Hello,

We hire out small picking and packing cells by the month, and want a six-axis robot arm of our own for them. We need 1,500 a year and aim to pay no more than 15,000 euros each.

The arm must reach 920 mm from its first axis to the centre of the wrist and carry 6 kg at the tool flange, at full stretch too. It should return to a taught point within ±0.2 mm. At the base it must swing at 150°/s or faster, and at least 150° each way.

Tools bolt to an ISO 9409-1-31.5-4-M5 flange. Please include a simple suction tool for parts up to 0.5 kg. Our 6 mm vacuum tube feeds it, and must not wind round the wrist.

Our tables have four M8 holes at 290 by 270 mm. There are 550 by 350 mm free for the arm and everything that drives it, apart from the pendant, the vacuum ejector and loose cables. Two people lift it between jobs, so 50 kg is the limit. Sockets are 230 V single phase, and the rated power is 1,200 W.

Renters are not gentle. They run an arm into the end of its range at full speed with 6 kg on it, and it has to take that without damage. The halls reach 35 °C, with cardboard dust, and drinks get spilled on the base. ISO 10218-1 applies, and the load must stay up in a power cut.

Between hires our fitters replace worn drive parts. Afterwards they must get the old taught positions back without measuring equipment.

Regards,
Fleet engineering

## Design

**What full stretch asks of each joint**

I number the joints from the base: J1 swings, J2 is the shoulder, J3 the elbow, J4 rolls the forearm, J5 bends the wrist and J6 turns the flange. The reach is split as 100 mm from J1 to J2, 420 mm of upper arm and 400 mm of forearm.

The tool face lies 84 mm past the wrist centre, so the load hangs 904 mm from J2: 6 x 9.81 x 0.904 = 53 N m. Links and drives add an estimated 80, which makes 133 N m. At J3 the load gives 6 x 9.81 x 0.484 = 28 N m, and about 52 with the forearm.

At 1,004 mm from J1, ±0.2 mm is an angle of 0.2 mrad.

**Gearing without play, motors beside the axes**

A planetary gearbox with 3 arcmin of play would move the tool 0.9 mm. I take hollow strain-wave units, whose cross-roller bearing also carries the next link.

A motor in line with its reducer would be simplest. But a 400 W motor with brake and encoder is 70 + 26 + 14 = 110 mm long behind a 40 mm reducer, and it would block the bore that the cables need. So each motor stands beside its axis and drives through a toothed belt.

- J1: 166°/s x 101 x 40/24 / 6 = 4,660 rpm, and the motor allows 5,000.
- J2: 1.27 N m x 40/24 x 100 x 0.7 = 148 N m from the motor. The size 25 reducer limits this to 140, against 133 needed.
- J3: 0.637 x 32/24 x 100 x 0.7 = 59 N m, against 52.
- J4 and J5: 18 N m each. The load asks 6 x 9.81 x 0.084 = 4.9 N m, plus a little for the wrist.
- J6: 7 N m, which holds 6 kg up to 119 mm off its axis.

A size 32 reducer at J2 would last longer. It is about 140 mm across. With a stop channel and wall round it, the hub would grow from 146 to about 176 mm, wider than the 152 mm shoulder that carries it. I keep size 25 for now, so its life stays open.

**A wrist with its middle left free**

The vacuum tube can only avoid winding if it runs along the J6 axis. A J6 motor in the wrist would sit on that axis, and at 60 + 22 + 14 = 96 mm it is longer than the 84 mm available.

The motor therefore goes into the forearm. Its belt turns a shaft through the hollow J5 reducer. A spur pair steps the drive 24 mm forward, and an 18:30 bevel pair turns the hollow J6 input round a fixed sleeve of 9 mm bore. Every tooth gap is cut 0.08 mm wider than nominal, so each mesh has 0.16 mm of play. At the J6 input the two meshes add up to 0.16 / 15 + 0.16 / 12 x 18/30 = 19 mrad, or 0.4 mrad after the 51:1 reduction.

The price is two greased chambers, and a controller that must correct J6 whenever J5 moves.

**Hollow links under 50 kg**

Milling the upper arm from solid would start with a block of 552 x 174 x 167 mm, or 43 kg. Neither the price aim nor 1,500 a year allows that for a hollow link. Pressure die casting needs dearer tools and can't take the sand cores.

The hollow links are gravity die castings in A356 on sand cores. The cored walls are mostly 5 to 9 mm, and milling is kept to faces, seats, stop tracks, shelves and holes.

The upper arm is one beam on the right, open on its outer side so that motors and belts go in there. An open channel twists easily, so its cover is also cast, and joined by 18 M4 screws and two dowels. One dowel stands in a hole and the other in a slot, which takes up the scatter in their distance. I estimate 0.5 mm of tool movement for 100 N sideways, still to be tested.

Covers that carry nothing are 2.5 mm ABS mouldings. Brackets, panels and motor plates are laser-cut steel, which needs no tools.

**Driving into the end of the range**

A fixed J1 stop loses 9.2° each way to the tooth and the screw head. It would also need 24.5° of cushion, which leaves 146° each way, less than the 150° asked.

Instead a steel dog slides in a track round the reducer, between two polyurethane buffers. J1 keeps ±170° and comes to rest beyond that. J2 and J3 have the same arrangement. J4 to J6 have only the controller's limits.

At an estimated 5.4 kN and 59.5 mm radius, the J1 stop takes 320 N m. That is above the reducer's 204 N m peak, so the force goes through screw, dog, buffer and cast lug. J2's short buffers give an estimated 15 kN, or 890 N m. Tipping sideways over the foot's edge, that loads each of two M8 foot screws with 890 / 0.201 / 2 = 2.2 kN. The same moment tips J1's cross-roller bearing, whose static rating has to be checked.

**Controls inside the footprint**

The power supply alone is 300 x 85 mm. Beside the 300 mm wide mounting plate it would need 385 mm, and the table gives 350. That leaves the space behind and under the arm. The base is hollow, with a box cast onto its back, and holds supply, braking resistor and control boards. So there is no cabinet cable to lose between hires.

The motors run on 48 V. A fan blows filtered air through the base: 8 l/s carry 200 W at 200 / (1.2 x 1,005 x 0.008) = 21 K. The top hatch has no vents and lies on a gasket, against spilled drinks.

Every motor has a spring-applied brake. J2's holds 1.3 x 40/24 x 100 = 217 N m against 133, J3's 85 against 52. Two relays cut drive power and brake power together. A release button with six axis buttons frees one joint at a time without drive power. At J2 or J3 the arm then drops unless it is held, so the panel still needs a warning.

Two 7 mm cables pass J1 and J2, and one 5 mm cable passes J3 and another J4. Acetal sleeves keep them off the fast hollow shafts. The vacuum tube runs outside the arm up to the wrist, where it can be replaced quickly but can also snag.

**Assembly, belts and finding zero**

Motor, brake, encoder, plate and pulley are built on the bench. The base is completed first, then shoulder, upper arm, elbow, forearm and wrist are bolted on through their open sides, and covers and tool go on last. The ABS covers' screws go in dry at 0.45 N m, because threadlocker cracks ABS.

Motor plates have slots, so a fitter draws the motor back to tension a new belt. With the J2 or J3 belt off, the motor's brake no longer holds the arm, which can drop on the fitter. So the service manual's first step for these belts, before the motor is loosened, is to lower the upper arm and forearm onto firm supports. The connector panel comes out 140 mm with its leads on. At each joint's zero two notches line up and take a 3 mm pin, which restores the origins to within its play.

**Check against the brief**

- Reach 920 mm: met, 100 + 420 + 400.
- 6 kg at full stretch: not shown, as 80 of the 133 N m at J2 are estimated, against a limit of 140. The links have to be weighed and the motor's heat tested; J2 needs a larger drive if either falls short. The margin is gone if the load's centre lies 119 mm further out.
- ±0.2 mm: to be tested.
- 150°/s and 150° each way: met, 166°/s and 170°.
- Flange and table holes: met, four M5 on 31.5 mm and four 9 mm holes at 290 x 270 mm.
- Suction tool: the 21 mm cup needs 4.9 N for 0.5 kg at rest, and more in fast moves; to be tested.
- Tube not winding round the wrist: met at J6, where it runs on the axis and only twists. J4's ±200° still wraps its outer run round the forearm, so its slack is to be tested, and J4's range cut if it snags.
- 550 x 350 mm: met, 473 x 300 over the rear filter's screws.
- 50 kg: met by estimate, 44.3 kg with plate and tool.
- 230 V: met by the 230 V supply. 1,200 W: not shown for lasting power, as the efficiency is assumed; short peaks are higher. Unlimited, the bus would take 48 x 24 = 1,152 W lasting, which at 90% efficiency is 1,152 / 0.9 = 1,280 W at the socket. The controller therefore holds the lasting bus current to 22 A, or 48 x 22 / 0.9 = 1,173 W, which may slow heavy cycles. The final value has to be set by the power measured at the socket.
- Crashes: missed at J4 and J5, which have no stops. They need buffered ones too; the room for these has to be worked out, and they may cost some range. J6 needs none: it has no hard end to run into, and past ±360° it only twists the vacuum tube further. J1 to J3: to be tested, J2 first. Its M8 stop screw sees 15,000 / 36.6 = 410 N/mm² in shear, with bending on top. Class 8.8 would yield at about 0.58 x 640 = 370, so the stop screws are class 12.9, which bears about 0.58 x 1,080 = 630. But the dog strikes about 4.5 mm from the face: unless preload clamps the head, bending adds 15,000 x 4.5 / 31 = 2,200. Whether 9 mm of A356 thread bears that preload has to be worked out; if not, J2 needs a thicker stop pin.
- 35 °C, dust and spills: to be tested. The base's air reaches 35 + 21 = 56 °C, which its supply must stand. The ABS covers have 0.6 mm seams without a seal and need one, and the fan and outlet need drip hoods.
- Power cut: met for the arm and a gripped load, by the brake torques above. Missed for a part on the suction cup if the cell's vacuum fails too or its valve closes, since nothing in the arm keeps the vacuum. The vacuum line needs a tank behind a non-return valve, and a control valve that joins cup and tank when it has no current; leaky cardboard still empties the tank in the end, so its size and holding time are to be tested. ISO 10218-1: not shown; the stop circuits' performance level has to be worked out and the stopping times measured.
- Old positions after service: to be tested. The pin sits 74.5 mm from J1's axis, so each 0.01 mm of play there moves the tool 0.01 x 1,004 / 74.5 = 0.13 mm. ±0.2 mm thus leaves 0.015 mm for J1 alone, which calls for a tapered pin and notches to match.
- 15,000 euros at 1,500 a year: not costed; bought drives and castings have to be priced before release. Cast links, moulded covers, laser-cut plates, stock belts and one motor type for J4 to J6 serve it.

The main weakness is J2's life. Its reducer may average 140 N m, but its life is rated at about 87 N m. Even 3 kg held level at full stretch asks 133 - 27 = 106 N m, so such jobs wear it out early. Its hours have to be worked out from the renters' cycles; if they are too few, J2 needs size 32 and a wider shoulder.

The model that follows doesn't have the J4 and J5 stops, the vacuum reserve or the other changes named here yet. I hold back its release until all are in, the sums are done and the tests above are passed.

design.py (build123d, millimetres) builds the pieces and their assembly, and ends with product, the parts list, where each made piece names the folder of its shop programs. Its other words: bodies: what moves as one, the first standing still; joins: how the copies of a body hold; joints: a tree, each at 0 in the pose drawn; couples: gears, screws, belts and cables; cables: drawn only; order: each copy with the way it comes from, and how far; show: about six seconds of the product at work; stands: false if it is held, hung or bolted down; mounted: what a wall, door or bench holds; yearly: how many are made in a year; spec: the ratings, loads, sizes and flows of such a product; drives: what moves each axis; tools: tool points with their payload. Part 1 of 4:

FILE: design.py
"""Six-axis arm of 920 mm reach and 6 kg payload, controller in the base, on a mounting plate, with a suction tool.

Each link has its own frame: x forward, y to the robot's left, z up, with the upper arm upright and the forearm level.
"""
import math
from collections import defaultdict, namedtuple
from functools import cache

from build123d import *


# Axes
J2_FORWARD, J2_HEIGHT, UPPER_ARM, FOREARM, FLANGE_FACE = 100, 412, 420, 400, 80
POSE = {"J1": -84, "J2": -27.5, "J3": -35, "J4": 0, "J5": -27.5, "J6": 0}
LIMITS = {"J1": (-170, 170), "J2": (-160, 65), "J3": (-51, 190), "J4": (-200, 200), "J5": (-135, 135), "J6": (-360, 360)}
JOINT_GAP = 1.5
LEAD_IN, SLIP, BOND, BEARING_SLIP, GROUND_PRESS, END_PLAY = 0.5, 0.04, 0.08, 0.01, 0.007, 0.1  # chamfer, and play or interference on a diameter
COVER_WALL, SEAM, WELL_D, WELL_FLOOR, WELL_DRAFT, POST_D = 2.5, 0.6, 9, 3, 1.5, 10
PITCH = {3: 0.5, 4: 0.7, 5: 0.8, 8: 1.25}
CLEAR = {3: 3.4, 4: 4.5, 5: 5.5, 8: 9}

# Shoulder: sections from the J1 seam to the J2 axis (front point, back point, left and right width, fullness)
J1_FACE, SHOULDER_WALL, DOME_R, DOME_LEAN = 265, 6, 76, 39
SHOULDER_ROWS = [((75, J1_FACE), (-75, J1_FACE), 75, 75, 2), ((77, 277), (-75, 288), 75, 75, 2.03), ((82, 289), (-73, 312), 75, 74, 2.15),
                 ((90, 300), (-65, 337), 75, 73, 2.3), ((99, 309), (-53, 362), 75, 72, 2.45), ((109, 319), (-38, 386), 74, 71, 2.55),
                 ((119, 328), (-20, 409), 73, 70, 2.6), ((129, 337), (2, 430), 72, 70, 2.6), ((138, 345), (26, 450), 71, 70, 2.6)]
DOME_WIDTH, DOME_FULLNESS = 70, 2.6
SEAM_SLOPE = 28
SHOULDER_SEAM = Plane(Pos(48, 0, 414) * Rot(0, -SEAM_SLOPE, 0))
SHOULDER_WELLS = [(-8, 62, 90), (103, 25, 35), (-58, -50, -115)]  # place on the seam, and the way the scoop opens
RIM_RELIEF_D, RIM_RELIEF_X, RIM_RELIEF_DEPTH = 101, -59, 6  # blunts the rim where the seam crosses the wall aslant
HUB_NOTCH = (22, -22, 390)  # the corner at which the cover goes round the J2 hub
HUB_NOTCH_R, HUB_BLEND_R = 12, 25  # the loaded rim runs into the hub in a curve
J2_HUB_D, J3_HUB_D, J5_HUB_D = 146, 112, 106
HUB_PAD_SPAN, HUB_PAD_R, HUB_PAD_T, HUB_PAD_END = 26, 75.5, 7, 34  # a raised pad on the front of the J2 hub, behind its zero notch

# Upper arm: a bowed beam on the right side, with a hump over the J2 and J3 motors
ARM_OUTLINE = [(28, 173), (21, 210), (19, 246), (28, 282), (41, 316), (51, 352), (57, 388), (58, 420), (50, 449), (29, 470), (0, 478), (-29, 470),
               (-50, 449), (-58, 420), (-62, 388), (-72, 356), (-84, 322), (-95, 286), (-100, 246), (-99, 210), (-96, 173), (-92, 133), (-87, 92),
               (-81, 50), (-75, 5), (-64, -37), (-37, -64), (0, -74), (37, -64), (64, -37), (74, 3), (62, 46), (47, 90), (36, 132)]
ARM_FACE, ARM_FLANK, ARM_RIM, ARM_BACK, ARM_EDGE_R, ARM_WALL, ARM_SIDE_WALL = -78, -83, -121, -145, 9, 5, 8  # depths
HUMP_ROWS = [(-87, 68, 47, 55.5), (-82, 52, 38, 55.4), (-76, 37, 29, 55.3), (-66, 21, 19, 55.1), (-50, 9, 10, 54.8), (-25, 3, 4, 54.4), (-5, 2, 2, 54)]  # y, flare toward J2 and J3, radius
HUMP_R, HUMP_CROWN_R, HUMP_TOP = 53.7, 36, 46
# The cast cover closes the beam to a box. Dowels and screws on the milled rims pass the shear: 100 N sideways at the flange twist it 0.7 mrad and move the tool 0.5 mm
ARM_WELLS = [(44, -50, -48), (66, 8, 5), (44, 76, 18), (27, 137, 12), (15, 196, 10), (12, 251, -6), (35, 321, -19), (50, 392, -5), (37, 455, 43),
             (-37, 455, 137), (-54, 388, 168), (-70, 340, 160), (-89, 277, 168), (-91, 205, 183), (-85, 139, 186), (-77, 73, 188), (-68, 8, 186), (-44, -50, 228)]
ARM_DOWELS, ARM_COVER_WALL, ARM_WELL_FLOOR, CAST_DRAFT = [(0, -68, -90), (0, 472, 90)], 4, 4, 2
LAMP_AT, LAMP_D, LAMP_HOLE = (0, 446), 12, 12.3

# Elbow and forearm: sections along x (x, right side, left side, half height, fullness right and left, widest line)
J4_FACE, LINK_WALL = 106, 5
ELBOW_ROWS = [(-42, -46, 64, 57.5, 3, 2.7, -28), (-10, -52, 65, 58.3, 3, 2.7, -25), (25, -58, 65, 58.6, 2.8, 2.6, -16), (60, -59, 62, 58.4, 2.3, 2.3, -6),
              (88, -58, 58.3, 58, 2, 2, 0), (J4_FACE - JOINT_GAP, -58, 58, 58, 2, 2, 0)]
ELBOW_TAIL, TAIL_FULLNESS = 31, 2.7
FOREARM_ROWS = [(J4_FACE, -58, 58, 58, 2, 2, 0), (120, -59, 58, 58, 2.05, 2.05, 0), (136, -67, 57, 58.5, 2.3, 2.3, 0), (160, -104, 56, 59, 3.4, 2.8, 0),
                (180, -129, 55, 59.5, 5, 3.2, 0), (205, -134, 55, 59.5, 6, 3.5, 0), (254, -134, 55, 59.5, 6, 3.6, 0), (266, -134, 53, 59, 6, 3.6, -3),
                (274, -134, 41, 58.5, 6, 3.7, -15), (290, -134, -10, 56.5, 6, 4, -58), (305, -134, -52, 55, 5.5, 4.4, -84), (321, -134, -67, 54, 5, 4.2, -91),
                (348, -134, -70, 54.5, 5, 4, -92), (FOREARM, -134, -70, 56, 5, 4, -92)]
ELBOW_SEAM = [(-150, -22), (-21, -22), (150, 149)]  # seen from above
ELBOW_SEAT, ELBOW_WELLS, ELBOW_SCOOP = 37.5, [(33, 42, 90), (33, -42, -90)], 25
MOTOR_SEAT, BELT_SEAT = 27, -103
CHEEK_BLEND_R = 15  # the loaded rim runs into the cheek's wall in a curve
MOTOR_SEAM = [(50, 70), (108.5, 70), (110.5, MOTOR_SEAT), (269, MOTOR_SEAT), (271, -6, CHEEK_BLEND_R), (520, -6)]
DRIVER_BAY, DRIVER_BAY_R = (62, 90), 28  # a bay in that wall, round the J4 axis, lets a straight driver reach the J4 screws; the cover fills it
MOTOR_WELLS = [(x, side * z, side * 90) for x, z in ((117, 40), (187, 49), (263, 49)) for side in (1, -1)]
BELT_WELLS = [(x, side * z, side * 90) for x, z in ((218, 48), (315, 46)) for side in (1, -1)] + [(447, 0, 0)]
CLIP_X, CLIP_PITCH, CLIP_SEAT, CLIP_REACH, AIR_TUBE_D = 88, 20, 59, 10, 6
USER_PADS = [(129, 60), (157, 61), (254, 65)]  # on top of the forearm: x, height

# Mounting plate and base
PLATE_X, PLATE_WIDTH, PLATE_T, PLATE_HOLE_INSET = (-168, 152), 300, 16, 15
FOOT_X, FOOT_WIDTH, FOOT_T = (-166, 108), 212, 16
FOOT_BOLTS = [(x, y) for x in (85, -150) for y in (95, -95)]
FOOT_DOWELS, FOOT_DOWEL_D, FOOT_DOWEL_DEPTH = [(62, 95), (-126, -95)], 8, 9
DATUM_X, DATUM_PROUD, DATUM_T = (-56, 86), 4, 9
BARREL_R, BARREL_TOP, NECK_R, NECK_FOOT, NECK_TOP, BASE_WALL, BASE_DRAFT = 94, 213, 75, 230, 263, 9, 1
DUST_RING = (136, 145)  # bore and outside
BOX_BACK, BOX_WIDTH, BOX_EDGE_R = -310, 172, 16
TURRET, TURRET_TOP, HATCH_OPENING, HATCH_BACKSET = (168, 124), 226, (154, 110), 27
FLOOR_X, FLOOR_OPENING, FLOOR_RECESS, RECESS_DEPTH = -117, (336, 124), (360, 148), 6
FLOOR_SCREWS = [(x, y) for x in (-156, -52, 52, 156) for y in (68, -68)]
WINDOW_Z, WINDOW, REAR_PLATE = 110, (130, 168), (156, 190)
REAR_SCREWS = [(x, y) for x in (72, -72) for y in (-75, 0, 75)]
SHEET, THICK_SHEET, BEND_R = 2, 3, 3
SUPPLY, SUPPLY_AT, SUPPLY_SCREWS = (300, 85, 41), (12, -16), [(x, y) for x in (-120, 120) for y in (-32, 32)]
RESISTOR, RESISTOR_AT, RESISTOR_FOOT, RESISTOR_LUG, RESISTOR_SCREWS = (135, 30, 60), (61, 46), 1.5, 15, [(75, 0), (-75, 0)]
INLET, INLET_AT, INLET_SCREWS, EARTH_AT = (47, 27, 26), (33, -66), [(28.5, 0), (-28.5, 0)], (44, -36)
FAN, FAN_AT, FAN_OPENING, FAN_SCREWS, GUARD = (60, 25), (-32, -52), 57, [(x, y) for x in (25, -25) for y in (25, -25)], (64, 6)
OUTLET_X, OUTLET_UP, GASKET_T, GASKET_SQUEEZE = -95, 158, 1, 0.2
MAINS_PLUG, MAINS_PLUG_AT, MAINS_PLUG_GRIP, MAINS_PLUG_TIGHT, RELEASE_AT, RELEASE_DEPTH = (16, 9, 20), (-12, 0), 8, 0.06, (18, -34), 20

# Hollow strain-wave units with cross-roller bearing; z runs from the flange's seat to the output face
Reducer = namedtuple("Reducer", "size ratio d flange_t flange_pcd out_d out_pcd height pilot_d pilot_h shaft_d bore screw seat_wall out_wall pocket_d grams")
SIZE_25 = Reducer(25, 100, 110, 20, 102, 90, 77, 40, 60, 7, 38, 29, 4, 9, 11, 134, 2100)
SIZE_20 = Reducer(20, 100, 90, 16, 82, 72, 62, 36, 50, 7, 30, 21, 4, 9, 11, 102, 1380)
SIZE_17 = Reducer(17, 50, 80, 14, 74, 64, 54, 30, 45, 5, 25, 19, 3, 7, 7, 106, 1000)
SIZE_14 = Reducer(14, 50, 70, 10, 64, 54, 47, 24, 36, 4, 20, 14, 3, 7, 6, 72, 560)
SHAFT_REACH = {"J1": 27, "J2": 15, "J3": 15, "J4": 20, "J5": 20, "J6": 13}  # of the input, beyond the face on its side
SLEEVE_FLANGE, O_RING_CORD, FLAT = 3, 1.5, 0.5
DOWEL_LENGTH = {3: 10, 4: 12, 5: 8, 8: 20}
DOWEL_TRAVEL = 2  # in foot and arm cover the second dowel stands in a slot, so much longer than wide
# Stops: the head of an M8 screw meets the tooth of a steel dog, which slides in a milled track between two urethane buffers; these bear on cast lugs
# From full speed with 6 kg, rotors and gravity counted and no brake (60 Shore D: 90 MPa, 75 Shore D: 180 MPa):
# J1 brings 70 J and rests 24.5 degrees on, at 5.4 kN; J2 brings 43 J and rests 5.3 degrees on, at 15 kN; J3 brings 20 J and rests 10 degrees on, at 4.8 kN
Buffer = namedtuple("Buffer", "piece thick height length shore_d")
Stop = namedtuple("Stop", "dog angle tooth overrun track buffer")  # where the dog stands, its tooth's width, degrees from the limit to the tooth, half the track's arc
STOPS = {"J1": Stop("Stop dog 25", 0, 6, 0.8, 76, Buffer("Buffer 25", 10, 25, 110, 60)), "J2": Stop("Wide stop dog 25", 235, 12, 0.6, 50, Buffer("Short buffer 25", 11, 27, 20, 75)),
         "J3": Stop("Stop dog 20", 21, 7, 0.8, 58, Buffer("Buffer 20", 5, 23, 36, 75))}
STOP_HEAD, STOP_GAP, DOG_SPAN, DOG_PLAY, TOE_SPAN, TOE_TOP, TOOTH_FOOT, TOOTH_HEEL, LUG_SPAN, BUFFER_SQUEEZE = 13, 1, 80, 0.5, 5, 3.2, 20, 4.5, 13, 0.1
TRACK_WIDTH, TRACK_CUT, CHANNEL_FLOOR = 16, 1, 1.5  # the track is cut so far into the cast wall, and down from the cast floor to the reducer's seat
# At a joint's zero the notches in its two rims line up and take a gauge pin: radius and angle
ZERO_PIN, ZERO_NOTCHES = 3, {"J1": (74.5, 225), "J2": (70, 0), "J3": (54, 90), "J4": (57.5, 180), "J5": (52.5, 90), "J6": (43, 180)}

# Servo motors with brake and encoder; z runs along the shaft from the mounting face
Frame = namedtuple("Frame", "size flange_t pilot_d pcd screw shaft_d tail_d brake_d brake_h encoder_h plate_t")
FRAME_60, FRAME_40 = Frame(60, 6, 50, 70, 4, 14, 10, 56, 26, 14, 4), Frame(40, 5, 30, 46, 3, 8, 6, 38, 22, 14, THICK_SHEET)
Motor = namedtuple("Motor", "watts frame length grams")
MOTOR_400, MOTOR_200, MOTOR_100 = Motor(400, FRAME_60, 70, 1200), Motor(200, FRAME_60, 52, 800), Motor(100, FRAME_40, 60, 420)
# By the motor's watts: size, N m, grams. That of J3 holds 85 N m against 52 of weight, and in a power cut puts 72 on a reducer good for 107
BRAKES = {400: ("Large", 1.3, 400), 200: ("Medium", 0.64, 380), 100: ("Small", 0.32, 150)}
TAIL_SPIGOT, ENCODER_STEP = 2, 2  # brake and encoder are centred by spigots, and their hubs stop on steps of the shaft
LARGE_SLOTS, SMALL_SLOTS, BRACKET_SLOTS, TENSION_TRAVEL = [(x, y) for x in (39, -39) for y in (11, -11)], [(31, 0), (-31, 0)], [(31, 7), (-31, 7)], 4
BRACKET_WIDTH, BRACKET_LEG_Y, BRACKET_LEG, BRACKET_BOARD, BRACKET_CORNER = 72, 24, 70, -43, 3

# HTD timing belts and pulleys
Belt = namedtuple("Belt", "pitch width back line groove_d groove_depth tip_round hub_h rim_t")
HTD_5M, HTD_3M, GROOVE_FLARE = Belt(5, 9, 1.7, 0.57, 3.1, 2.2, 0.45, 8, 1.5), Belt(3, 6, 1.2, 0.38, 1.9, 1.3, 0.28, 6, 1), 8
Drive = namedtuple("Drive", "motor reducer belt teeth length")
DRIVES = {"J1": Drive(MOTOR_400, SIZE_25, HTD_5M, 40, 460), "J2": Drive(MOTOR_400, SIZE_25, HTD_5M, 40, 510), "J3": Drive(MOTOR_200, SIZE_20, HTD_5M, 32, 500),
          "J4": Drive(MOTOR_100, SIZE_17, HTD_3M, 40, 171), "J5": Drive(MOTOR_100, SIZE_17, HTD_3M, 40, 384), "J6": Drive(MOTOR_100, SIZE_14, HTD_3M, 24, 474)}
MOTOR_TEETH, WHEEL_WIDTH, WHEEL_RECESS = 24, 14, 2
J2_BELT_LEAN, J3_BELT_LEAN = 11, 13.5

# Wrist and tool
DISC_FACE, DISC_BACK, DISC_EDGE_R, J5_SEAT_Y, J5_POCKET_D = -40, -66, 9, -62, 92
BELL_TOP, BELL_END, BELL_D, BELL_TOP_D, BELL_EDGE_R = 7, 74, 87, 76, 15
WRIST_PADS, PAD_PITCH, PAD_D, PAD_FACE = [(-9.5, 33.5), (-9.5, -33.5)], 10, 10, -42
GEAR_OFFSET, GEAR_MODULE, SPUR_TEETH, SPUR_WIDTH, PINION_TEETH, CROWN_TEETH, BEVEL_FACE, BACKLASH = 24, 1, 24, 6, 18, 30, 5, 0.08
CHAMBER_FLOOR, CHAMBER_D, PINION_SEAT, PINION_PASS_D, BELL_ROOF = -46, 29, -22, 20.4, 12
BEARING_686, BEARING_6900 = (6, 13, 5, 8.2), (10, 22, 6, 13.8)  # bore, outside, width, inner ring
PINION_SPAN, CIRCLIP_GROOVE = 21, (23, 1.1)  # DIN 472, 22 x 1
QUILL_D, QUILL_BORE, GEAR_BORE = 18, 11, 6
WRIST_SLEEVE_D, WRIST_SLEEVE_BORE, WRIST_SLEEVE_LENGTH, COLLAR_D, COLLAR_T, COLLAR_PCD = 13, 9, 72.5, 48, 1.5, 41
LIP_SEAL, OUTPUT_O_RING, O_RING_SEAT = (12, 16, 3), 22, (2, 1.2)  # they keep the grease in the wrist
QUILL_SEAL, QUILL_SEAL_SEAT, GREASE_PORT_Y, GREASE_PLUG, GREASE_DRILL = (6, 14, 3), 3.5, -56, (5, 6), 4.2  # seal and grease port of the spur gears' chamber
TOOL_PCD, TOOL_SPIGOT_D, TOOL_SPIGOT_H, TOOL_PILOT_D, TOOL_PILOT_DEPTH, TOOL_DOWEL_D, FLANGE_BORE = 31.5, 40, 4, 20, 6, 5, 13  # ISO 9409-1-31.5-4-M5: 40 h8, 20 H7, 5 H7
TOOL_FACE = FLANGE_FACE + TOOL_SPIGOT_H
STEM_D, STEM_LENGTH, STEM_NECK, STEM_FLANGE_T, STEM_PILOT_H = 20, 64, 6, 2.5, 4
HOLDER_LENGTH, CUP_D, CUP_H, BARB_END = 41, 21, 10, 10

# Keyed board sockets, each with its plug. Socket and plug end so far from the middle of the pins; with a "back" the cable leaves along the board, without one upward
Plug = namedtuple("Plug", "piece width thick mouth end back", defaults=(None,))
BUS_PLUG, WRIST_PLUG = Plug("Bus plug", 18, 10, 16.7, 26.7, 4), Plug("Wrist plug", 11, 7.5, 11.7, 19.7, 2)
MOTOR_PLUG, SMALL_MOTOR_PLUG = Plug("Motor plug", 12, 5.5, 14.2, 22, 1.5), Plug("Small motor plug", 8.5, 5, 10.4, 18.4, 1)
BRAKE_PLUG, LAMP_PLUG, ENCODER_PLUG = (Plug(f"{use} plug", width, 4.3, 5.2, 7, 1) for use, width in (("Brake", 5.8), ("Lamp", 7), ("Encoder", 8.3)))
SUPPLY_PLUG, RESISTOR_PLUG, BRANCH_PLUG = Plug("Supply plug", 13, 13, 15, 28), Plug("Resistor plug", 8, 13, 15, 28), Plug("Branch plug", 18, 10, 12.8, 23)
FAN_PLUG, THERMOSTAT_PLUG, RELEASE_PLUG = (Plug(f"{use} plug", width, 4.5, 6, 8) for use, width in (("Fan", 8), ("Thermostat", 6), ("Release", 10)))
# Sockets that stand on the control board and reach through the connector plate
Port = namedtuple("Port", "piece width thick pins")
PORTS = {"inputs": (Port("Input socket", 53, 12.5, 25), -29.5, 33, 0), "outputs": (Port("Output socket", 53, 12.5, 25), 29.5, 33, 0), "safety": (Port("D-sub socket", 31, 12.5, 9), -10, -33, 0),
         "pendant": (Port("Pendant socket", 39, 12.5, 15), 31, -33, 0), "network": (Port("Network socket", 16, 16.5, 8), -42, -36, 0)}
# Six buttons between the sockets choose the brake that the release button opens
AXIS_BUTTON, AXIS_BUTTON_H = Port("Axis button", 6, 6, 4), 13
AXIS_BUTTONS = {joint: (AXIS_BUTTON, 33.5 + 11 * (k % 3), 7 - 10 * (k // 3), 0) for k, joint in enumerate(POSE)}
# Holes for their pegs and heavy pins, as grids: diameter, middle, pitches, counts
SOCKET_HOLES = {BUS_PLUG: [(3, (10.05, 0), (0, 12.6), (1, 2)), (1.8, (0, 0), (5.5, 4.2), (2, 4))], BRANCH_PLUG: [(1.4, (0, 0), (4.2, 5.5), (4, 2))],
                WRIST_PLUG: [(1.7, (8.4, 0), (0, 7.5), (1, 2)), (1.2, (0, 0), (2.5, 2.5), (2, 4))], MOTOR_PLUG: [(1.9, (0, 0), (0, 3.5), (1, 3))],
                SMALL_MOTOR_PLUG: [(1.7, (7.2, 0), (0, 5), (1, 2)), (1.2, (0, 0), (0, 2.5), (1, 3))],
                SUPPLY_PLUG: [(3, (0, -3.2), (16, 0), (2, 1)), (1.8, (0, 0), (5.7, 5.7), (2, 2))], RESISTOR_PLUG: [(3, (0, -3.2), (12.3, 0), (2, 1)), (1.8, (0, 0), (0, 5.7), (1, 2))],
                **{port: [(3.45, (0, -1.8), (11.4, 0), (2, 1)) if use == "network" else (3.2, (0, 0), (port.width - 6, 0), (2, 1))] for use, (port, *_) in PORTS.items()}}

# Boards: size, screw pattern, and plugs (kind, x, y, the way it faces)
Board = namedtuple("Board", "piece size screws plugs")
BOARD_T, BOARD_CORNER, BOARD_HOLE = 1.6, 2, 3.2
SERVO_SCREWS, STACK_SCREWS = [(x, y) for x in (31, -31) for y in (20, -20)], [(x, y) for x in (57, 0, -57) for y in (45, -45)]


def on_edge(y, **plugs):
    return {use: (kind, x, y - math.copysign(kind.mouth, y), math.copysign(90, y)) for use, (kind, x) in plugs.items()}


SERVO_BOARD = Board("Servo board", (70, 48), SERVO_SCREWS,
                    on_edge(24, motor=(SMALL_MOTOR_PLUG, -21.5), brake=(BRAKE_PLUG, -13), encoder=(ENCODER_PLUG, -4.5), onward=(WRIST_PLUG, 7.5), bus=(WRIST_PLUG, 20.5)))
LARGE_BOARD = Board("Large servo board", (72, 76), [(x, y) for x in (32, -32) for y in (34, -34)],
                    on_edge(38, bus=(BUS_PLUG, -14), onward=(WRIST_PLUG, 4), lamp=(LAMP_PLUG, 17)) | on_edge(-38, motor=(MOTOR_PLUG, -8.5), brake=(BRAKE_PLUG, 3.5), encoder=(ENCODER_PLUG, 12)))
CONTROL_BOARD = Board("Control board", (124, 100), STACK_SCREWS, PORTS | AXIS_BUTTONS)
POWER_BOARD = Board("Power board", CONTROL_BOARD.size, STACK_SCREWS,
                    {"supply": (SUPPLY_PLUG, 46, -31, 0), "resistor": (RESISTOR_PLUG, -46, -31, 0), "fan": (FAN_PLUG, 56, -15, 0), "thermostat": (THERMOSTAT_PLUG, -42, -45, 0),
                     "J1": (BRANCH_PLUG, -14, 27, 0), "J2": (BRANCH_PLUG, 14, 27, 0), "J3": (BRANCH_PLUG, -42, 27, 0), "release": (RELEASE_PLUG, 11, -45, 0)})
CONTROL_AT, LINK_AT, LINK_SIZE, LINK_HEADER = (0, 31), (20, 0), (15.2, 5), 3.5  # the two boards stand back to back, joined by a header
LARGE_BOARD_AT, PAD_GAP, GAP_PAD, GAP_PAD_AT = (0, 24), 3, (36, 20), (-14, -2)  # a large servo board lies on a heat plate, with a pad under its bridge
WING, WING_PAD, WING_PAD_AT, HEAT_RIB = (52, 28), (10, 32), (45, 47), (8, 30)  # in the upper arm a rib of the cover presses a second pad on the heat plate's wing
LEAD_X = {"motor": 9, "brake": 2.5, "encoder": -5.5}
HANGING_STANDOFF, TALL_STANDOFF, PLATE_STANDOFF, STACK_STANDOFF, SHORT_STANDOFF = 50, 30, 25, 12, 8
THICK_BUS, THIN_BUS = 7, 5
SERVICE_PULL = 140  # the connector panel comes out so far with all its leads on, which bares its plugs and fuses
TRAY_Y, TRAY_BOARDS, TRAY_SCREWS = 8, {"J6": (177, SHORT_STANDOFF), "J5": (243, STACK_STANDOFF)}, [(x, z) for x in (170, 240) for z in (44, -44)]


# ---------------------------------------------------------------- places that follow from the sizes

def polar(r, angle, centre=(0, 0)):
    return centre[0] + r * math.cos(math.radians(angle)), centre[1] + r * math.sin(math.radians(angle))


def bolt_circle(d, count, start=None):
    return [polar(d / 2, (180 / count if start is None else start) + 360 * k / count) for k in range(count)]


def flange_screws(unit):
    return bolt_circle(unit.flange_pcd, 12 if unit is SIZE_25 else 8)


def output_screws(unit):
    """Size 25 has 16 screws on a division of 20."""
    return [spot for k, spot in enumerate(bolt_circle(unit.out_pcd, 20)) if k % 5 != 2] if unit is SIZE_25 else bolt_circle(unit.out_pcd, 8)


def facing_right(y, x=0, z=0):
    return Plane((x, y, z), x_dir=(1, 0, 0), z_dir=(0, -1, 0))


def facing_left(y, x=0, z=0):
    return Plane((x, y, z), x_dir=(1, 0, 0), z_dir=(0, 1, 0))


def facing_front(x):
    return Plane.YZ.offset(x)


def moved(plane, x=0, y=0, z=0, turn=0):
    return Plane(plane.location * Pos(x, y, z) * Rot(0, 0, turn))


def flipped(plane, z=0):
    return Plane(plane.location * Pos(0, 0, z) * Rot(180, 0, 0))


def tip_r(belt, teeth):
    return round(teeth * belt.pitch / math.tau - belt.line, 2)


def centres(joint):
    """The distance between the pulleys at which the stock belt is taut."""
    _, _, belt, teeth, length = DRIVES[joint]
    free, step = length - (teeth + MOTOR_TEETH) * belt.pitch / 2, (teeth - MOTOR_TEETH) * belt.pitch / math.pi
    return round((free + math.sqrt(free ** 2 - 2 * step ** 2)) / 4, 1)


def belt_height(frame, belt):
    """From a motor's face to the middle of its belt."""
    return frame.plate_t + 1 + belt.hub_h + belt.rim_t + belt.width / 2 + 1


J2_MOTOR_AT = polar(centres("J2"), 90 + J2_BELT_LEAN)
J3_MOTOR_AT = polar(centres("J3"), 270 - J3_BELT_LEAN, (0, UPPER_ARM))
J5_FACE = J5_SEAT_Y - SIZE_17.height
QUILL_START, QUILL_END = J5_SEAT_Y + SIZE_17.pilot_h + SLEEVE_FLANGE, J5_FACE - SHAFT_REACH["J5"]
LARGE_OFFSET = WHEEL_WIDTH - WHEEL_RECESS - HTD_5M.width / 2 - 1 - belt_height(FRAME_60, HTD_5M)  # from an input's end to its motor's face
SMALL_OFFSET = HTD_3M.width / 2 + 1 - belt_height(FRAME_40, HTD_3M)

# The flange of each reducer sits in base, shoulder, elbow (J3, J4) or wrist (J5, J6); its output carries the other link
SEAT = {"J1": Plane.XY.offset(J1_FACE - SIZE_25.height), "J2": facing_right(ARM_FACE + SIZE_25.height, J2_FORWARD, J2_HEIGHT), "J3": facing_right(ARM_FACE + SIZE_20.height),
        "J4": facing_front(J4_FACE - SIZE_17.height), "J5": facing_right(J5_SEAT_Y), "J6": facing_front(BELL_END - SIZE_14.height)}
OUTPUT = {"J1": Plane.XY.offset(J1_FACE), "J2": facing_right(ARM_FACE), "J3": facing_right(ARM_FACE, 0, UPPER_ARM),
          "J4": facing_front(J4_FACE), "J5": facing_right(J5_FACE, FOREARM), "J6": facing_front(BELL_END)}
MOTOR_FACE = {"J1": moved(SEAT["J1"], -centres("J1"), 0, -SHAFT_REACH["J1"] - LARGE_OFFSET - 2 * belt_height(FRAME_60, HTD_5M), -90),
              "J2": moved(OUTPUT["J2"], *J2_MOTOR_AT, SHAFT_REACH["J2"] + LARGE_OFFSET, 180),
              "J3": moved(OUTPUT["J2"], *J3_MOTOR_AT, SHAFT_REACH["J3"] + LARGE_OFFSET),
              "J4": moved(SEAT["J4"], centres("J4"), 0, SMALL_OFFSET - SHAFT_REACH["J4"], 90),
              "J5": moved(OUTPUT["J5"], -centres("J5"), 0, SHAFT_REACH["J5"] + SMALL_OFFSET - HTD_3M.width - 2, 90),
              "J6": moved(OUTPUT["J5"], -centres("J6"), 0, SHAFT_REACH["J5"] + SMALL_OFFSET + 2, 90)}
UNDERSIDE = flipped(moved(Plane.XY, FLOOR_X), RECESS_DEPTH)
REAR_FACE = Plane((BOX_BACK, 0, WINDOW_Z), x_dir=(0, -1, 0), z_dir=(-1, 0, 0))
HATCH_FACE = moved(Plane.XY, -centres("J1") - HATCH_BACKSET, 0, TURRET_TOP)
OUTLET_FACE = moved(Plane(facing_left(BOX_WIDTH / 2).location * Rot(BASE_DRAFT, 0, 0)), OUTLET_X, -OUTLET_UP)
HATCH_SCREWS = [(x * HATCH_OPENING[0] / 2, y * HATCH_OPENING[1] / 2) for x in (1, -1) for y in (1, -1)]
# Clips on standoffs keep the twist of the bus cables from the plugs: foot, standoff, cables
HUB_WALL = ARM_FACE - ARM_FLANK + ARM_WALL
ANCHORS = {"J1": (moved(moved(flipped(SEAT["J1"], -SIZE_25.seat_wall), turn=180), 60, 0, 0, 90), HANGING_STANDOFF, [THICK_BUS] * 2),
           "J2": (moved(moved(OUTPUT["J2"], turn=97.5), 58, 0, HUB_WALL, 90), TALL_STANDOFF, [THICK_BUS] * 2),
           "J3": (moved(moved(OUTPUT["J3"], turn=245), 46, CLIP_REACH, HUB_WALL, 90), TALL_STANDOFF, [THIN_BUS]),
           "J4": (moved(OUTPUT["J4"], -12, -36, SIZE_17.out_wall - 1, -90), STACK_STANDOFF, [THIN_BUS])}
# In the elbow the cable that comes through J3 is clipped to the back of the reducer's seat
ELBOW_CLIP_X = -39.5
ELBOW_CLIP = moved(flipped(SEAT["J3"], -SIZE_20.seat_wall), ELBOW_CLIP_X, 0, 0, -90)
# Further clips stand in place of a board's screw: which screw, the clip's turn, cable
BOARD_CLIPS = {"J2": (2, 180, THICK_BUS), "J3": (1, 0, THICK_BUS), "J4": (2, 180, THIN_BUS)}
# The two rims that face each other across a joint, on the reducer's side and on the output's
RIMS = {"J1": (Plane.XY.offset(NECK_TOP), OUTPUT["J1"]), **{j: (SEAT[j].offset(DRIVES[j].reducer.height - JOINT_GAP), OUTPUT[j]) for j in ("J2", "J3", "J4")},
        "J5": (facing_right(DISC_BACK), facing_right(DISC_BACK - JOINT_GAP, FOREARM)), "J6": (OUTPUT["J6"], None)}
CROWN = flipped(facing_front(BELL_TOP))
CLIP_SCREWS = [(CLIP_X, side * CLIP_PITCH / 2) for side in (1, -1)]
PAD_SCREWS = [(x + side * PAD_PITCH / 2, z) for x, z in WRIST_PADS for side in (1, -1)]


# ---------------------------------------------------------------- features, added to the part that is being built

CUT = Mode.SUBTRACT
Holes = namedtuple("Holes", "plane spots d depth kind")  # kind: "drill", "ream" or "tap" go through, "blind" is tapped, "dowel" is blind and reamed
Slot = namedtuple("Slot", "plane width depth")  # blind, along the plane's x


def disc(plane, d, z0, z1, spots=((0, 0),), mode=Mode.ADD, taper=0):
    with BuildSketch(plane.offset(z0)) as outline:
        with Locations(*spots):
            Circle(d / 2)
    extrude(outline.sketch, z1 - z0, taper=taper, mode=mode)


def slab(plane, size, radius, z0, z1, spots=((0, 0),), mode=Mode.ADD, taper=0):
    with BuildSketch(plane.offset(z0)) as outline:
        with Locations(*spots):
            RectangleRounded(*size, radius) if radius else Rectangle(*size)
    extrude(outline.sketch, z1 - z0, taper=taper, mode=mode)


def tongues(plane, d, length, z0, z1, spots, mode=Mode.ADD, taper=0):
    """Round-ended bars, each from (x, y) toward its angle."""
    with BuildSketch(plane.offset(z0)) as outline:
        for x, y, angle in spots:
            with Locations(polar(length / 2, angle, (x, y))):
                SlotCenterToCenter(length, d, rotation=angle)
    extrude(outline.sketch, z1 - z0, taper=taper, mode=mode)


def figure(plane, points):
    """A closed outline; a third number rounds that corner."""
    with BuildSketch(plane) as outline:
        Polygon(*[p[:2] for p in points], align=None)
        for x, y, radius in (p for p in points if len(p) > 2):
            fillet(outline.vertices().sort_by_distance((x, y, 0))[0], radius)
    return outline.sketch


def prism(plane, points, z0, z1, mode=Mode.ADD):
    extrude(figure(plane.offset(z0), points), z1 - z0, dir=plane.z_dir, mode=mode)


def turned(points, plane=Plane.XY, mode=Mode.ADD):
    """Revolves an outline of (radius, height) about the plane's normal."""
    revolve(figure(Plane(plane.origin, plane.x_dir, -plane.y_dir), points), Axis(plane.origin, plane.z_dir), mode=mode)


def sector(plane, points, start, end, mode=Mode.ADD):
    """Revolves an outline of (radius, height) from one angle to another."""
    first = moved(plane, turn=min(start, end))
    revolve(figure(Plane(first.origin, first.x_dir, -first.y_dir), points), Axis(plane.origin, plane.z_dir), abs(end - start), mode=mode)


def lead_in(plane, d):
    turned([(0, 0.5), (d / 2 + LEAD_IN + 0.5, 0.5), (d / 2 - 0.5, -LEAD_IN - 0.5), (0, -LEAD_IN - 0.5)], plane, CUT)


def drill(*sets):
    for plane, spots, d, depth, kind in sets:
        disc(plane, d, 0, -depth, spots, CUT)
        if kind == "blind":
            disc(plane, d - PITCH[d], 0, -depth - 3 * PITCH[d], spots, CUT)
        elif kind == "dowel":
            disc(plane, d - 0.2, 0, -depth - 1, spots, CUT)


def hole_and_slot(dowels, play=0):
    """For two dowels far apart: a reamed hole on the first, and on the second a slot that points at it and takes up the scatter of their distance."""
    (xa, ya), (xb, yb) = dowels.spots
    middle = moved(dowels.plane, xb, yb, turn=math.degrees(math.atan2(ya - yb, xa - xb)))
    return dowels._replace(spots=[(xa, ya)]), Slot(middle, dowels.d + play, dowels.depth)


def dowel_slot(slot):
    tongues(slot.plane, slot.width, DOWEL_TRAVEL, 0, -slot.depth, [(-DOWEL_TRAVEL / 2, 0, 0)], CUT)


def shaft_flat(d, z0, z1):
    slab(Plane.XY, (4, d), 0, z0, z1, [(d / 2 - FLAT + 2, 0)], CUT)


def d_bore(d, z0, z1):
    """A bore that takes a shaft with a flat."""
    with BuildSketch(Plane.XY.offset(z0)) as outline:
        Circle(d / 2)
        with Locations((d / 2 - FLAT + 2, 0)):
            Rectangle(4, d, mode=CUT)
    extrude(outline.sketch, z1 - z0, mode=CUT)


# ---------------------------------------------------------------- sculpted skins

def oval(a, b, right, left, n_right, n_left, mid=0):
    """Points round a section through the side-view points a and b, from y = right to left. n: 2 an ellipse, 6 nearly square."""
    points = []
    for c, s in bolt_circle(2, 28):
        n, reach = (n_left, left - mid) if s > 0 else (n_right, mid - right)
        r = (abs(c) ** n + abs(s) ** n) ** (-1 / n)
        points.append(((a[0] + b[0] + (a[0] - b[0]) * c * r) / 2, mid + reach * s * r, (a[1] + b[1] + (a[1] - b[1]) * c * r) / 2))
    return points[17:] + points[:17]


def eased(rows, count):
    """Rows at even steps, on curves that pass through the given ones without overshoot."""
    steps = [math.dist(a[:4], b[:4]) for a, b in zip(rows, rows[1:])]
    rates = [[(v - u) / h for u, v in zip(a, b)] for a, b, h in zip(rows, rows[1:], steps)]
    slopes = [rates[0], *([2 * p * q / (p + q) if p * q > 0 else 0 for p, q in zip(a, b)] for a, b in zip(rates, rates[1:])), rates[-1]]
    out = []
    for i in range(count):
        s, k = i * sum(steps) / (count - 1), 0
        while k < len(steps) - 1 and s > steps[k]:
            s, k = s - steps[k], k + 1
        t, h = s / steps[k], steps[k]
        out.append([(1 + 2 * t) * (1 - t) ** 2 * a + t * (1 - t) ** 2 * h * p + t * t * (3 - 2 * t) * b + t * t * (t - 1) * h * q
                    for a, b, p, q in zip(rows[k], rows[k + 1], slopes[k], slopes[k + 1])])
    return out


def skin(rings):
    """One smooth solid through closed rings of points. The four quarters of a ring meet at a hair's angle, which keeps the loft from twisting."""
    def outline(ring):
        n, p = len(ring), [Vector(q) for q in ring] * 2
        way = lambda k: ((p[k + 1] - p[k - 1]) * 8 - (p[k + 2] - p[k - 2])) / 12
        cuts = [n * k // 4 for k in range(5)]
        return Wire([Edge.make_spline(p[a:b + 1], [way(a), way(b) + (p[b] - p[a]) / 10000], parameters=list(range(b - a + 1)), scale=False) for a, b in zip(cuts, cuts[1:])])
    return Solid.make_loft([outline(ring) for ring in rings])


def thinned(rows, wall):
    """The rows of a link along x, a wall further in."""
    def lean(k, i):
        a, b = rows[max(k - 1, 0)], rows[min(k + 1, len(rows) - 1)]
        return wall * math.hypot(1, (b[i] - a[i]) / (b[0] - a[0]))
    return [(r[0], r[1] + lean(k, 1), r[2] - lean(k, 2), r[3] - wall, *r[4:]) for k, r in enumerate(rows)]


def link_skin(rows):
    return skin([oval((x, h), (x, -h), right, left, *rest) for x, right, left, h, *rest in rows])


@cache
def shoulder_skin(wall=0):
    rings = []
    equator = (*(v for turn in (-90, 90) for v in polar(DOME_R, DOME_LEAN + turn, (J2_FORWARD, J2_HEIGHT))), DOME_WIDTH, DOME_WIDTH, DOME_FULLNESS)
    rows = [(*a, *b, *rest) for a, b, *rest in SHOULDER_ROWS] + [equator]
    rows = rows[:1] + [[u + (v - u) * t for u, v in zip(p, q)] for p, q in zip(rows, rows[1:]) for t in (0.25, 0.75)]
    for xa, za, xb, zb, left, right, n in rows:
        way = math.degrees(math.atan2(zb - za, xb - xa))
        rings.append(oval(polar(wall, way, (xa, za)), polar(-wall, way, (xb, zb)), wall - right, left - wall, n, n))
    for angle in (5, 15, 25, 35, 45, 55, 64, 72, 79, 85, 88.5):
        across, along = polar(1, angle)
        centre, r = polar((DOME_R - wall) * along, DOME_LEAN, (J2_FORWARD, J2_HEIGHT)), (DOME_R - wall) * across
        width, n = (DOME_WIDTH - wall) * (1 - along ** DOME_FULLNESS) ** (1 / DOME_FULLNESS), 2.2 + (DOME_FULLNESS - 2.2) * across ** 2
        rings.append(oval(polar(r, DOME_LEAN - 90, centre), polar(r, DOME_LEAN + 90, centre), -width, width, n, n))
    return skin(rings)


def arm_ring(y, inset):
    ring = []
    for a, p, b in zip(ARM_OUTLINE[-1:] + ARM_OUTLINE, ARM_OUTLINE, ARM_OUTLINE[1:] + ARM_OUTLINE):
        x, z = polar(inset, math.degrees(math.atan2(b[1] - a[1], b[0] - a[0])) + 90, p)
        ring.append((x, y, z))
    return ring


def arm_slab(rim, face, radius, wall, inset=0):
    """The beam's outline from its rim to a flat face, with 2 degrees of draft and a rounded edge."""
    way = math.copysign(1, face - rim)
    straight, r = abs(face - rim) - radius, radius - wall
    run, rings = straight + 4 + r * math.radians(80), []
    for k in range(20):
        s = run * k / 19 - 4
        across, along = polar(r, 2 + math.degrees(max(s - straight, 0) / r))
        rings.append(arm_ring(rim + way * (min(s, straight) + (along - 0.035 * r) / 0.955), 0.035 * min(s, straight) + radius - across + inset))
    rings[-1] = [(x, face - way * wall, z) for x, _, z in rings[-1]]
    return skin(rings)


@cache
def beam_skin(wall=0):
    return arm_slab(ARM_RIM, ARM_FLANK, ARM_EDGE_R, wall, ARM_SIDE_WALL - wall if wall else 0)


@cache
def arm_cover_skin(wall=0):
    return arm_slab(ARM_RIM, ARM_BACK, 18, wall)


@cache
def hump_skin(wall=0):
    def ring(y, low, high, r):
        a = polar(-low, 90 + J2_BELT_LEAN, J2_MOTOR_AT)
        b = polar(high, 90 - J3_BELT_LEAN, J3_MOTOR_AT)
        top, bottom = [polar(r, k * 30 + 5 - high / 4, b) for k in range(1, 6)], [polar(r, 187 + k * 30, a) for k in range(1, 6)]
        flank = lambda angle: [polar(r, angle, c) for c in (polar(-0.8 * low, 90 + J2_BELT_LEAN, J2_MOTOR_AT), *(tuple(u + (v - u) * t for u, v in zip(J2_MOTOR_AT, J3_MOTOR_AT)) for t in (0.33 - low / 300, 0.67 + high / 300)), polar(0.5 * high, 90 - J3_BELT_LEAN / 2, J3_MOTOR_AT))]
        return [(x, y, z) for x, z in flank(7) + top + flank(187)[::-1] + bottom]
    rows = [(y - 0.8 * wall * min(low / 30, 1), low, high, r - wall) for y, low, high, r in HUMP_ROWS]
    for angle in (2, 20, 38, 56, 72, 84):
        c, s = polar(HUMP_CROWN_R - wall, angle)
        rows.append((HUMP_TOP - HUMP_CROWN_R + s, 2, 1, HUMP_R - HUMP_CROWN_R + c))
    return skin([ring(*row) for row in rows])

@cache
def elbow_skin(wall=0):
    rows = thinned(eased(ELBOW_ROWS, 13), wall)
    x, right, left, h, n_right, n_left, mid = rows[0]
    tail = []
    for angle in (86, 79, 71, 62, 53, 44, 34, 23, 12):
        c, s = polar(1, angle)
        r = (c ** TAIL_FULLNESS + s ** TAIL_FULLNESS) ** (-1 / TAIL_FULLNESS)
        tail.append((x - (ELBOW_TAIL - wall) * s * r, mid + (right - mid) * c * r, mid + (left - mid) * c * r, h * c * r, n_right, n_left, mid))
    return link_skin(tail + rows)


@cache
def forearm_skin(wall=0):
    rows = thinned(eased(FOREARM_ROWS, 34), wall)
    x, right, left, h, n_right, n_left, mid = rows[-1]
    for angle in (13, 26, 39, 52, 64, 75, 84):
        c, s = polar(1, angle)
        f = (1 - s ** 8) ** (1 / 5)
        rows.append((x + h * s, mid + (right - mid) * f, mid + (left - mid) * f, h * c, 3 + (n_right - 3) * c, 3 + (n_left - 3) * c, mid))
    return link_skin(rows)


# ---------------------------------------------------------------- moulded covers

Cover = namedtuple("Cover", "skin seat wells seam scoop", defaults=(None, 0))
SHOULDER_COVER = Cover(shoulder_skin, SHOULDER_SEAM, SHOULDER_WELLS)
ARM_COVER = Cover(arm_cover_skin, facing_right(ARM_RIM), ARM_WELLS)
ELBOW_COVER = Cover(elbow_skin, facing_left(ELBOW_SEAT), ELBOW_WELLS, ELBOW_SEAM, ELBOW_SCOOP)
MOTOR_COVER = Cover(forearm_skin, facing_left(MOTOR_SEAT), MOTOR_WELLS, MOTOR_SEAM)
BELT_COVER = Cover(forearm_skin, facing_right(BELT_SEAT), BELT_WELLS)


def beyond_seam(cover, gap, mode):
    """All that lies on the cover's side of its seam."""
    if cover is SHOULDER_COVER:
        with BuildPart() as side:
            slab(cover.seat, (400, 400), 0, gap, 90)
            slab(Plane.XY.offset(HUB_NOTCH[2]), (300 + 2 * gap, 300 + 2 * gap), HUB_NOTCH_R + gap, 0, 105, [(HUB_NOTCH[0] + 150, HUB_NOTCH[1] - 150)], CUT, 3)
            rim = side.faces().filter_by(cover.seat).sort_by(Axis(cover.seat.location))[0]
            fillet(rim.edges().sort_by_distance(HUB_NOTCH)[:3], HUB_BLEND_R - gap)
        return add(side.part, mode=mode)
    if not cover.seam:
        return slab(cover.seat, (1200, 1200), 0, gap, 200, mode=mode)
    ways = [math.degrees(math.atan2(b[1] - a[1], b[0] - a[0])) for a, b in zip(cover.seam, cover.seam[1:])]
    line = [(*polar(gap / math.cos(math.radians(b - a) / 2), (a + b) / 2 + 90, p), *(r - gap for r in p[2:])) for p, a, b in zip(cover.seam, ways[:1] + ways, ways + ways[-1:])]
    with BuildPart() as side:
        prism(Plane.XY, line + [(line[-1][0], 200), (line[0][0], 200)], -200, 200)
        if cover is MOTOR_COVER:
            slab(Plane.YZ, [v - 2 * gap for v in DRIVER_BAY], DRIVER_BAY_R - gap, line[-2][0], line[-1][0])
    add(side.part, mode=mode)


def cover_screws(cover):
    return Holes(cover.seat, [w[:2] for w in cover.wells], 4, 9, "blind")


def screw_wells(cover, wall):
    """The scoops in which the screw heads lie; with a wall, their backs."""
    d, floor = WELL_D + 1.6 * wall, 0 if wall else WELL_FLOOR
    if not cover.scoop:
        return tongues(cover.seat, d, 25, floor, 60, cover.wells, CUT, -WELL_DRAFT)
    for x, y, _ in cover.wells:
        side, r = math.copysign(1, y), d / 2
        with BuildSketch(cover.seat.offset(floor)) as outline:
            Polygon(*[(x + 9, y - side * 7), (x - 3, y + side * 16), (x - cover.scoop, y - side * 3)][::int(side)], align=None)
            offset(amount=r - 3)
        extrude(outline.sketch, 30, taper=-2 * WELL_DRAFT, mode=CUT)


def cover_side(cover):
    """A cover stands on a foot at each screw, which leaves an even gap along its seam."""
    with BuildPart() as part:
        beyond_seam(cover, SEAM, Mode.ADD)
        tongues(cover.seat, WELL_D - 1, 150, 0, 2, cover.wells)
    return part.part


def cover_outside(cover):
    with BuildPart() as part:
        add(cover.skin())
        add(cover_side(cover), mode=Mode.INTERSECT)
        screw_wells(cover, 0)
    return part.part


def cover_room(cover):
    with BuildPart() as part:
        add(cover.skin(COVER_WALL))
        beyond_seam(cover, -2, Mode.INTERSECT)
        screw_wells(cover, COVER_WALL)
    return part.part


def cover_shell(cover):
    add(cover_outside(cover))
    add(cover_room(cover), mode=CUT)
    disc(cover.seat, CLEAR[4], 0, WELL_FLOOR, cover_screws(cover).spots, CUT)


def make_shoulder_cover():
    with BuildPart() as in_link:
        cover_shell(SHOULDER_COVER)
    with BuildPart() as part:
        add(in_link.part, rotation=(0, SEAM_SLOPE, 0))
    return part.part


def make_elbow_cover():
    with BuildPart() as part:
        cover_shell(ELBOW_COVER)
    return part.part


def make_motor_cover():
    with BuildPart() as part:
        cover_shell(MOTOR_COVER)
    return part.part


def make_belt_cover():
    with BuildPart() as part:
        cover_shell(BELT_COVER)
    return part.part


# ---------------------------------------------------------------- cast links: an outside less its cored room; stock is what the mill takes off

def stop_radius(unit):
    return (unit.pocket_d - STOP_HEAD) / 2 - 1


def channel_radius(unit):
    return (unit.d + unit.pocket_d) / 4


def buffer_span(joint, squeeze=0):
    return math.degrees((STOPS[joint].buffer.length - squeeze) / channel_radius(DRIVES[joint].reducer))


def dog_top(joint):
    return round(TOE_TOP + STOPS[joint].buffer.height)


def track_radius(joint):
    return (DRIVES[joint].reducer.pocket_d - TRACK_WIDTH) / 2 + TRACK_CUT


def stop_lugs(joint):
    """In a pocket: the lugs on which the buffers bear. The stop screws pass over them."""
    unit = DRIVES[joint].reducer
    inner, outer, top, near = unit.d / 2 + 1, unit.pocket_d / 2 + 2, dog_top(joint), DOG_SPAN / 2 + buffer_span(joint, BUFFER_SQUEEZE)
    for side in (1, -1):
        sector(moved(SEAT[joint], turn=STOPS[joint].angle), [(inner, -2), (outer, -2), (outer, top), (inner, top)], side * near, side * (near + LUG_SPAN), CUT)


def dog_track(joint):
    """The milled wall and floor on which the dog slides, true to the reducer's pilot."""
    stop = STOPS[joint]
    with BuildSketch(SEAT[joint]) as outline:
        with BuildLine(mode=Mode.PRIVATE):
            middle = CenterArc((0, 0), track_radius(joint), stop.angle - stop.track, 2 * stop.track)
        SlotArc(middle, TRACK_WIDTH)
    extrude(outline.sketch, DRIVES[joint].reducer.height, mode=CUT)


def zero_notch(joint, on_output=False):
    """The rim's plane, looking out of the metal, and the notch on it as (x, y, the way it opens)."""
    r, angle = ZERO_NOTCHES[joint]
    return (flipped(RIMS[joint][1]), (*polar(r, -angle), -angle)) if on_output else (RIMS[joint][0], (*polar(r, angle), angle))


def notches(*places, depth=ZERO_PIN):
    for plane, spot in places:
        tongues(plane, ZERO_PIN, 5, 1, -depth, [spot], CUT)


def reducer_pocket(joint, stock):
    """The room round a reducer, with its seat, pilot bore and stop lugs."""
    unit, seat = DRIVES[joint].reducer, SEAT[joint]
    edge, floor = ((unit.d + 1) / 2, CHANNEL_FLOOR) if joint in STOPS else (unit.d / 2, -1)
    with BuildPart() as part:
        turned([(0, -unit.seat_wall - 2), (unit.pilot_d / 2 - stock, -unit.seat_wall - 2), (unit.pilot_d / 2 - stock, stock), *[(edge, stock), (edge, floor)] * (stock != floor),
                (unit.pocket_d / 2, floor, 3), (unit.pocket_d / 2, unit.height + 3), (0, unit.height + 3)], seat)
        if joint in STOPS:
            stop_lugs(joint)
    return part.part


def head_ring_d(unit):
    return unit.out_pcd + 2.5 * unit.screw


def head_ring(joint, stock=0):
    """The ring under the heads of an output's screws, which stays whole where a cover's seam crosses it."""
    unit = DRIVES[joint].reducer
    inner, outer, top = unit.pilot_d / 2 - stock, head_ring_d(unit) / 2, unit.out_wall + stock
    turned([(inner, 0), (outer, 0), (outer, top), (inner, top)], OUTPUT[joint])


def output_wall(joint, d, stock):
    """In a room: the wall that a reducer's output carries, with a raised ring for the screw heads and the pilot bore."""
    unit, face = DRIVES[joint].reducer, OUTPUT[joint]
    if d:
        disc(face, d, -30, unit.out_wall - 1, mode=CUT)
    disc(face, head_ring_d(unit), -2, unit.out_wall + stock, mode=CUT)
    disc(face, unit.pilot_d - 2 * stock, -4, unit.out_wall + 3)


def cover_bosses(cover):
    tongues(cover.seat, POST_D + 1, 25, -15, 4, cover.wells, CUT)


def shelf_pads(joint):
    size = DRIVES[joint].motor.frame.size
    return (12, size - 26), [(side * (LARGE_SLOTS if size == FRAME_60.size else SMALL_SLOTS)[0][0], 0) for side in (1, -1)]


def shelves(joint, length, stock):
    """In a room: two shelves from the side walls, with raised pads on which a motor plate slides."""
    (pad, width), spots = shelf_pads(joint)
    slab(MOTOR_FACE[joint], (length, width + 2), 5, -10, -1, [(x + math.copysign((length - pad - 1) / 2, x), 0) for x, _ in spots], CUT)
    slab(MOTOR_FACE[joint], (pad, width), 5.5, -2, stock, spots, CUT)


def seat_holes(joint):
    unit = DRIVES[joint].reducer
    return Holes(SEAT[joint], flange_screws(unit), unit.screw, unit.seat_wall, "blind" if joint in ("J5", "J6") else "tap")


def output_holes(joint):
    unit = DRIVES[joint].reducer
    return Holes(flipped(OUTPUT[joint]), output_screws(unit), CLEAR[unit.screw], unit.out_wall, "drill")


def seat_dowel(joint):
    unit = DRIVES[joint].reducer
    return Holes(SEAT[joint], [polar(unit.flange_pcd / 2, 90)], unit.screw, unit.seat_wall, "dowel" if joint in ("J5", "J6") else "ream")


def output_dowel(joint):
    unit = DRIVES[joint].reducer
    return Holes(flipped(OUTPUT[joint]), [polar(unit.out_pcd / 2, -45)], unit.screw, unit.out_wall, "ream")


def stop_holes(joint):
    """A screw for each end of the range, which meets the dog just past it; one serves both ends of J1."""
    unit, (low, high), sense = DRIVES[joint].reducer, LIMITS[joint], -1 if joint == "J3" else 1
    stop = STOPS[joint]
    margin = round(math.degrees(math.asin((STOP_HEAD + stop.tooth) / 2 / stop_radius(unit))) + stop.overrun, 1)
    angles = sorted({(stop.angle - sense * end) % 360 for end in (low - margin, high + margin)})
    return Holes(flipped(OUTPUT[joint]), [polar(stop_radius(unit), -angle) for angle in angles], 8, unit.out_wall, "tap")


def anchor_hole(joint):
    foot = ANCHORS[joint][0]
    if joint == "J4":
        return Holes(flipped(foot, 1 - SIZE_17.out_wall), [(0, 0)], 3, SIZE_17.out_wall - 1, "tap")
    return Holes(foot, [(0, 0)], 3, *((SIZE_25.seat_wall + CHANNEL_FLOOR, "tap") if joint == "J1" else (5.5, "blind")))


def shelf_holes(joint):
    return Holes(MOTOR_FACE[joint], LARGE_SLOTS if DRIVES[joint].belt is HTD_5M else SMALL_SLOTS, 4, 10, "tap")


def base_body(wall, floor, back):
    """Barrel and controller box, a wall inside the skin."""
    lean = math.tan(math.radians(BASE_DRAFT))
    side = lambda half, z: (half - wall - lean * z, z)
    top = BARREL_TOP - wall
    (y0, _), (y1, _) = side(BOX_WIDTH / 2, floor), side(BOX_WIDTH / 2, top)
    prism(Plane.YZ, [(y0, floor), (y1, top, BOX_EDGE_R - wall), (-y1, top, BOX_EDGE_R - wall), (-y0, floor)], back, -10)
    deck = SEAT["J1"].origin.Z - SIZE_25.seat_wall
    crown = [(*side(BARREL_R, deck - 7), 5), (NECK_R + 2, deck, 5), (0, deck)] if wall else [(*side(BARREL_R, top), 6), (NECK_R + 0.6, NECK_FOOT, 6), (NECK_R, NECK_TOP), (0, NECK_TOP)]
    turned([(0, floor), side(BARREL_R, floor), *crown], moved(Plane.XY, turn=180))


DATUM_Y = -FOOT_WIDTH / 2 - DATUM_PROUD


def base_outside(stock=0):
    with BuildPart() as part:
        base_body(0, -stock, BOX_BACK)
        slab(Plane.XY, (FOOT_X[1] - FOOT_X[0], FOOT_WIDTH), 4, -stock, FOOT_T, [(sum(FOOT_X) / 2, 0)], taper=2)
        slab(Plane.XY, (DATUM_X[1] - DATUM_X[0], 20), 2, -stock, DATUM_T, [(sum(DATUM_X) / 2, DATUM_Y + 9)], taper=2)
        slab(HATCH_FACE, (TURRET[0] + 1, TURRET[1] + 1), 8, BARREL_TOP - TURRET_TOP - 1, stock, taper=2)
    return part.part


def base_room(stock=0):
    with BuildPart() as part:
        base_body(BASE_WALL, FOOT_T - 2, BOX_BACK + 9)
        shelves("J1", 70, stock)
        add(reducer_pocket("J1", stock))
        slab(UNDERSIDE, FLOOR_OPENING, 14, -12, RECESS_DEPTH + 3)
        slab(UNDERSIDE, [v - 2 * stock for v in FLOOR_RECESS], 12, stock, RECESS_DEPTH + 3)
        slab(REAR_FACE, WINDOW, 10, -12, 3)
        slab(HATCH_FACE, HATCH_OPENING, 18, -25, 3)
        disc(OUTLET_FACE, FAN_OPENING, -BASE_WALL - 3, 0)
    return part.part


FOOT_HOLE, FOOT_SLOT = hole_and_slot(Holes(flipped(Plane.XY), [(x, -y) for x, y in FOOT_DOWELS], FOOT_DOWEL_D, FOOT_DOWEL_DEPTH, "dowel"), SLIP)
BASE_HOLES = {"top": [seat_holes("J1"), seat_dowel("J1"), shelf_holes("J1"), Holes(HATCH_FACE, HATCH_SCREWS, 4, 9, "blind")],
              "bottom": [Holes(UNDERSIDE, FLOOR_SCREWS, 4, 8, "tap"), FOOT_HOLE],
              "jig": [Holes(Plane.XY.offset(FOOT_T), FOOT_BOLTS, CLEAR[8], FOOT_T, "drill"), Holes(REAR_FACE, REAR_SCREWS, 4, 10.5, "blind"), anchor_hole("J1"),
                      Holes(OUTLET_FACE, FAN_SCREWS, 4, BASE_WALL, "tap")]}


def make_base():
    with BuildPart() as part:
        add(base_outside())
        add(base_room(), mode=CUT)
        slab(Plane.XY, (DATUM_X[1] - DATUM_X[0] + 2, 4), 0, -1, FOOT_T, [(sum(DATUM_X) / 2, DATUM_Y - 2)], CUT)
        lead_in(SEAT["J1"], SIZE_25.pilot_d)
        dog_track("J1")
        notches(zero_notch("J1"))
        drill(*sum(BASE_HOLES.values(), []))
        dowel_slot(FOOT_SLOT)
    return part.part


def shoulder_outside(stock=0):
    with BuildPart() as part:
        add(shoulder_skin())
        disc(moved(SEAT["J2"], turn=225), J2_HUB_D + 1.5, -30, SIZE_25.height - JOINT_GAP + stock, taper=1)
        with BuildSketch(SEAT["J2"].offset(-30)) as pad:
            with BuildLine(mode=Mode.PRIVATE):
                middle = CenterArc((0, 0), HUB_PAD_R - HUB_PAD_T / 2, -HUB_PAD_SPAN / 2, HUB_PAD_SPAN)
            SlotArc(middle, HUB_PAD_T)
        extrude(pad.sketch, HUB_PAD_END + 30, taper=1)
    return part.part


def shoulder_room(stock=0):
    with BuildPart() as part:
        add(shoulder_skin(SHOULDER_WALL))
        disc(SHOULDER_SEAM, RIM_RELIEF_D, -RIM_RELIEF_DEPTH, 1, [(RIM_RELIEF_X, 0)])
        disc(moved(SEAT["J2"], turn=45), J2_HUB_D + 2, -SIZE_25.seat_wall, 50, mode=CUT)
        cover_bosses(SHOULDER_COVER)
        output_wall("J1", 200, stock)
        add(reducer_pocket("J2", stock))
    return part.part


SHOULDER_HOLES = {"J1": [output_holes("J1"), output_dowel("J1"), stop_holes("J1")], "J2": [seat_holes("J2")], "dowel": [seat_dowel("J2")], "cover": [cover_screws(SHOULDER_COVER)]}


def make_shoulder():
    with BuildPart() as part:
        add(shoulder_outside())
        add(shoulder_room(), mode=CUT)
        beyond_seam(SHOULDER_COVER, 0, CUT)
        lead_in(flipped(OUTPUT["J1"]), SIZE_25.pilot_d)
        lead_in(SEAT["J2"], SIZE_25.pilot_d)
        dog_track("J2")
        notches(zero_notch("J1", True), zero_notch("J2"))
        drill(*sum(SHOULDER_HOLES.values(), []))
    return part.part
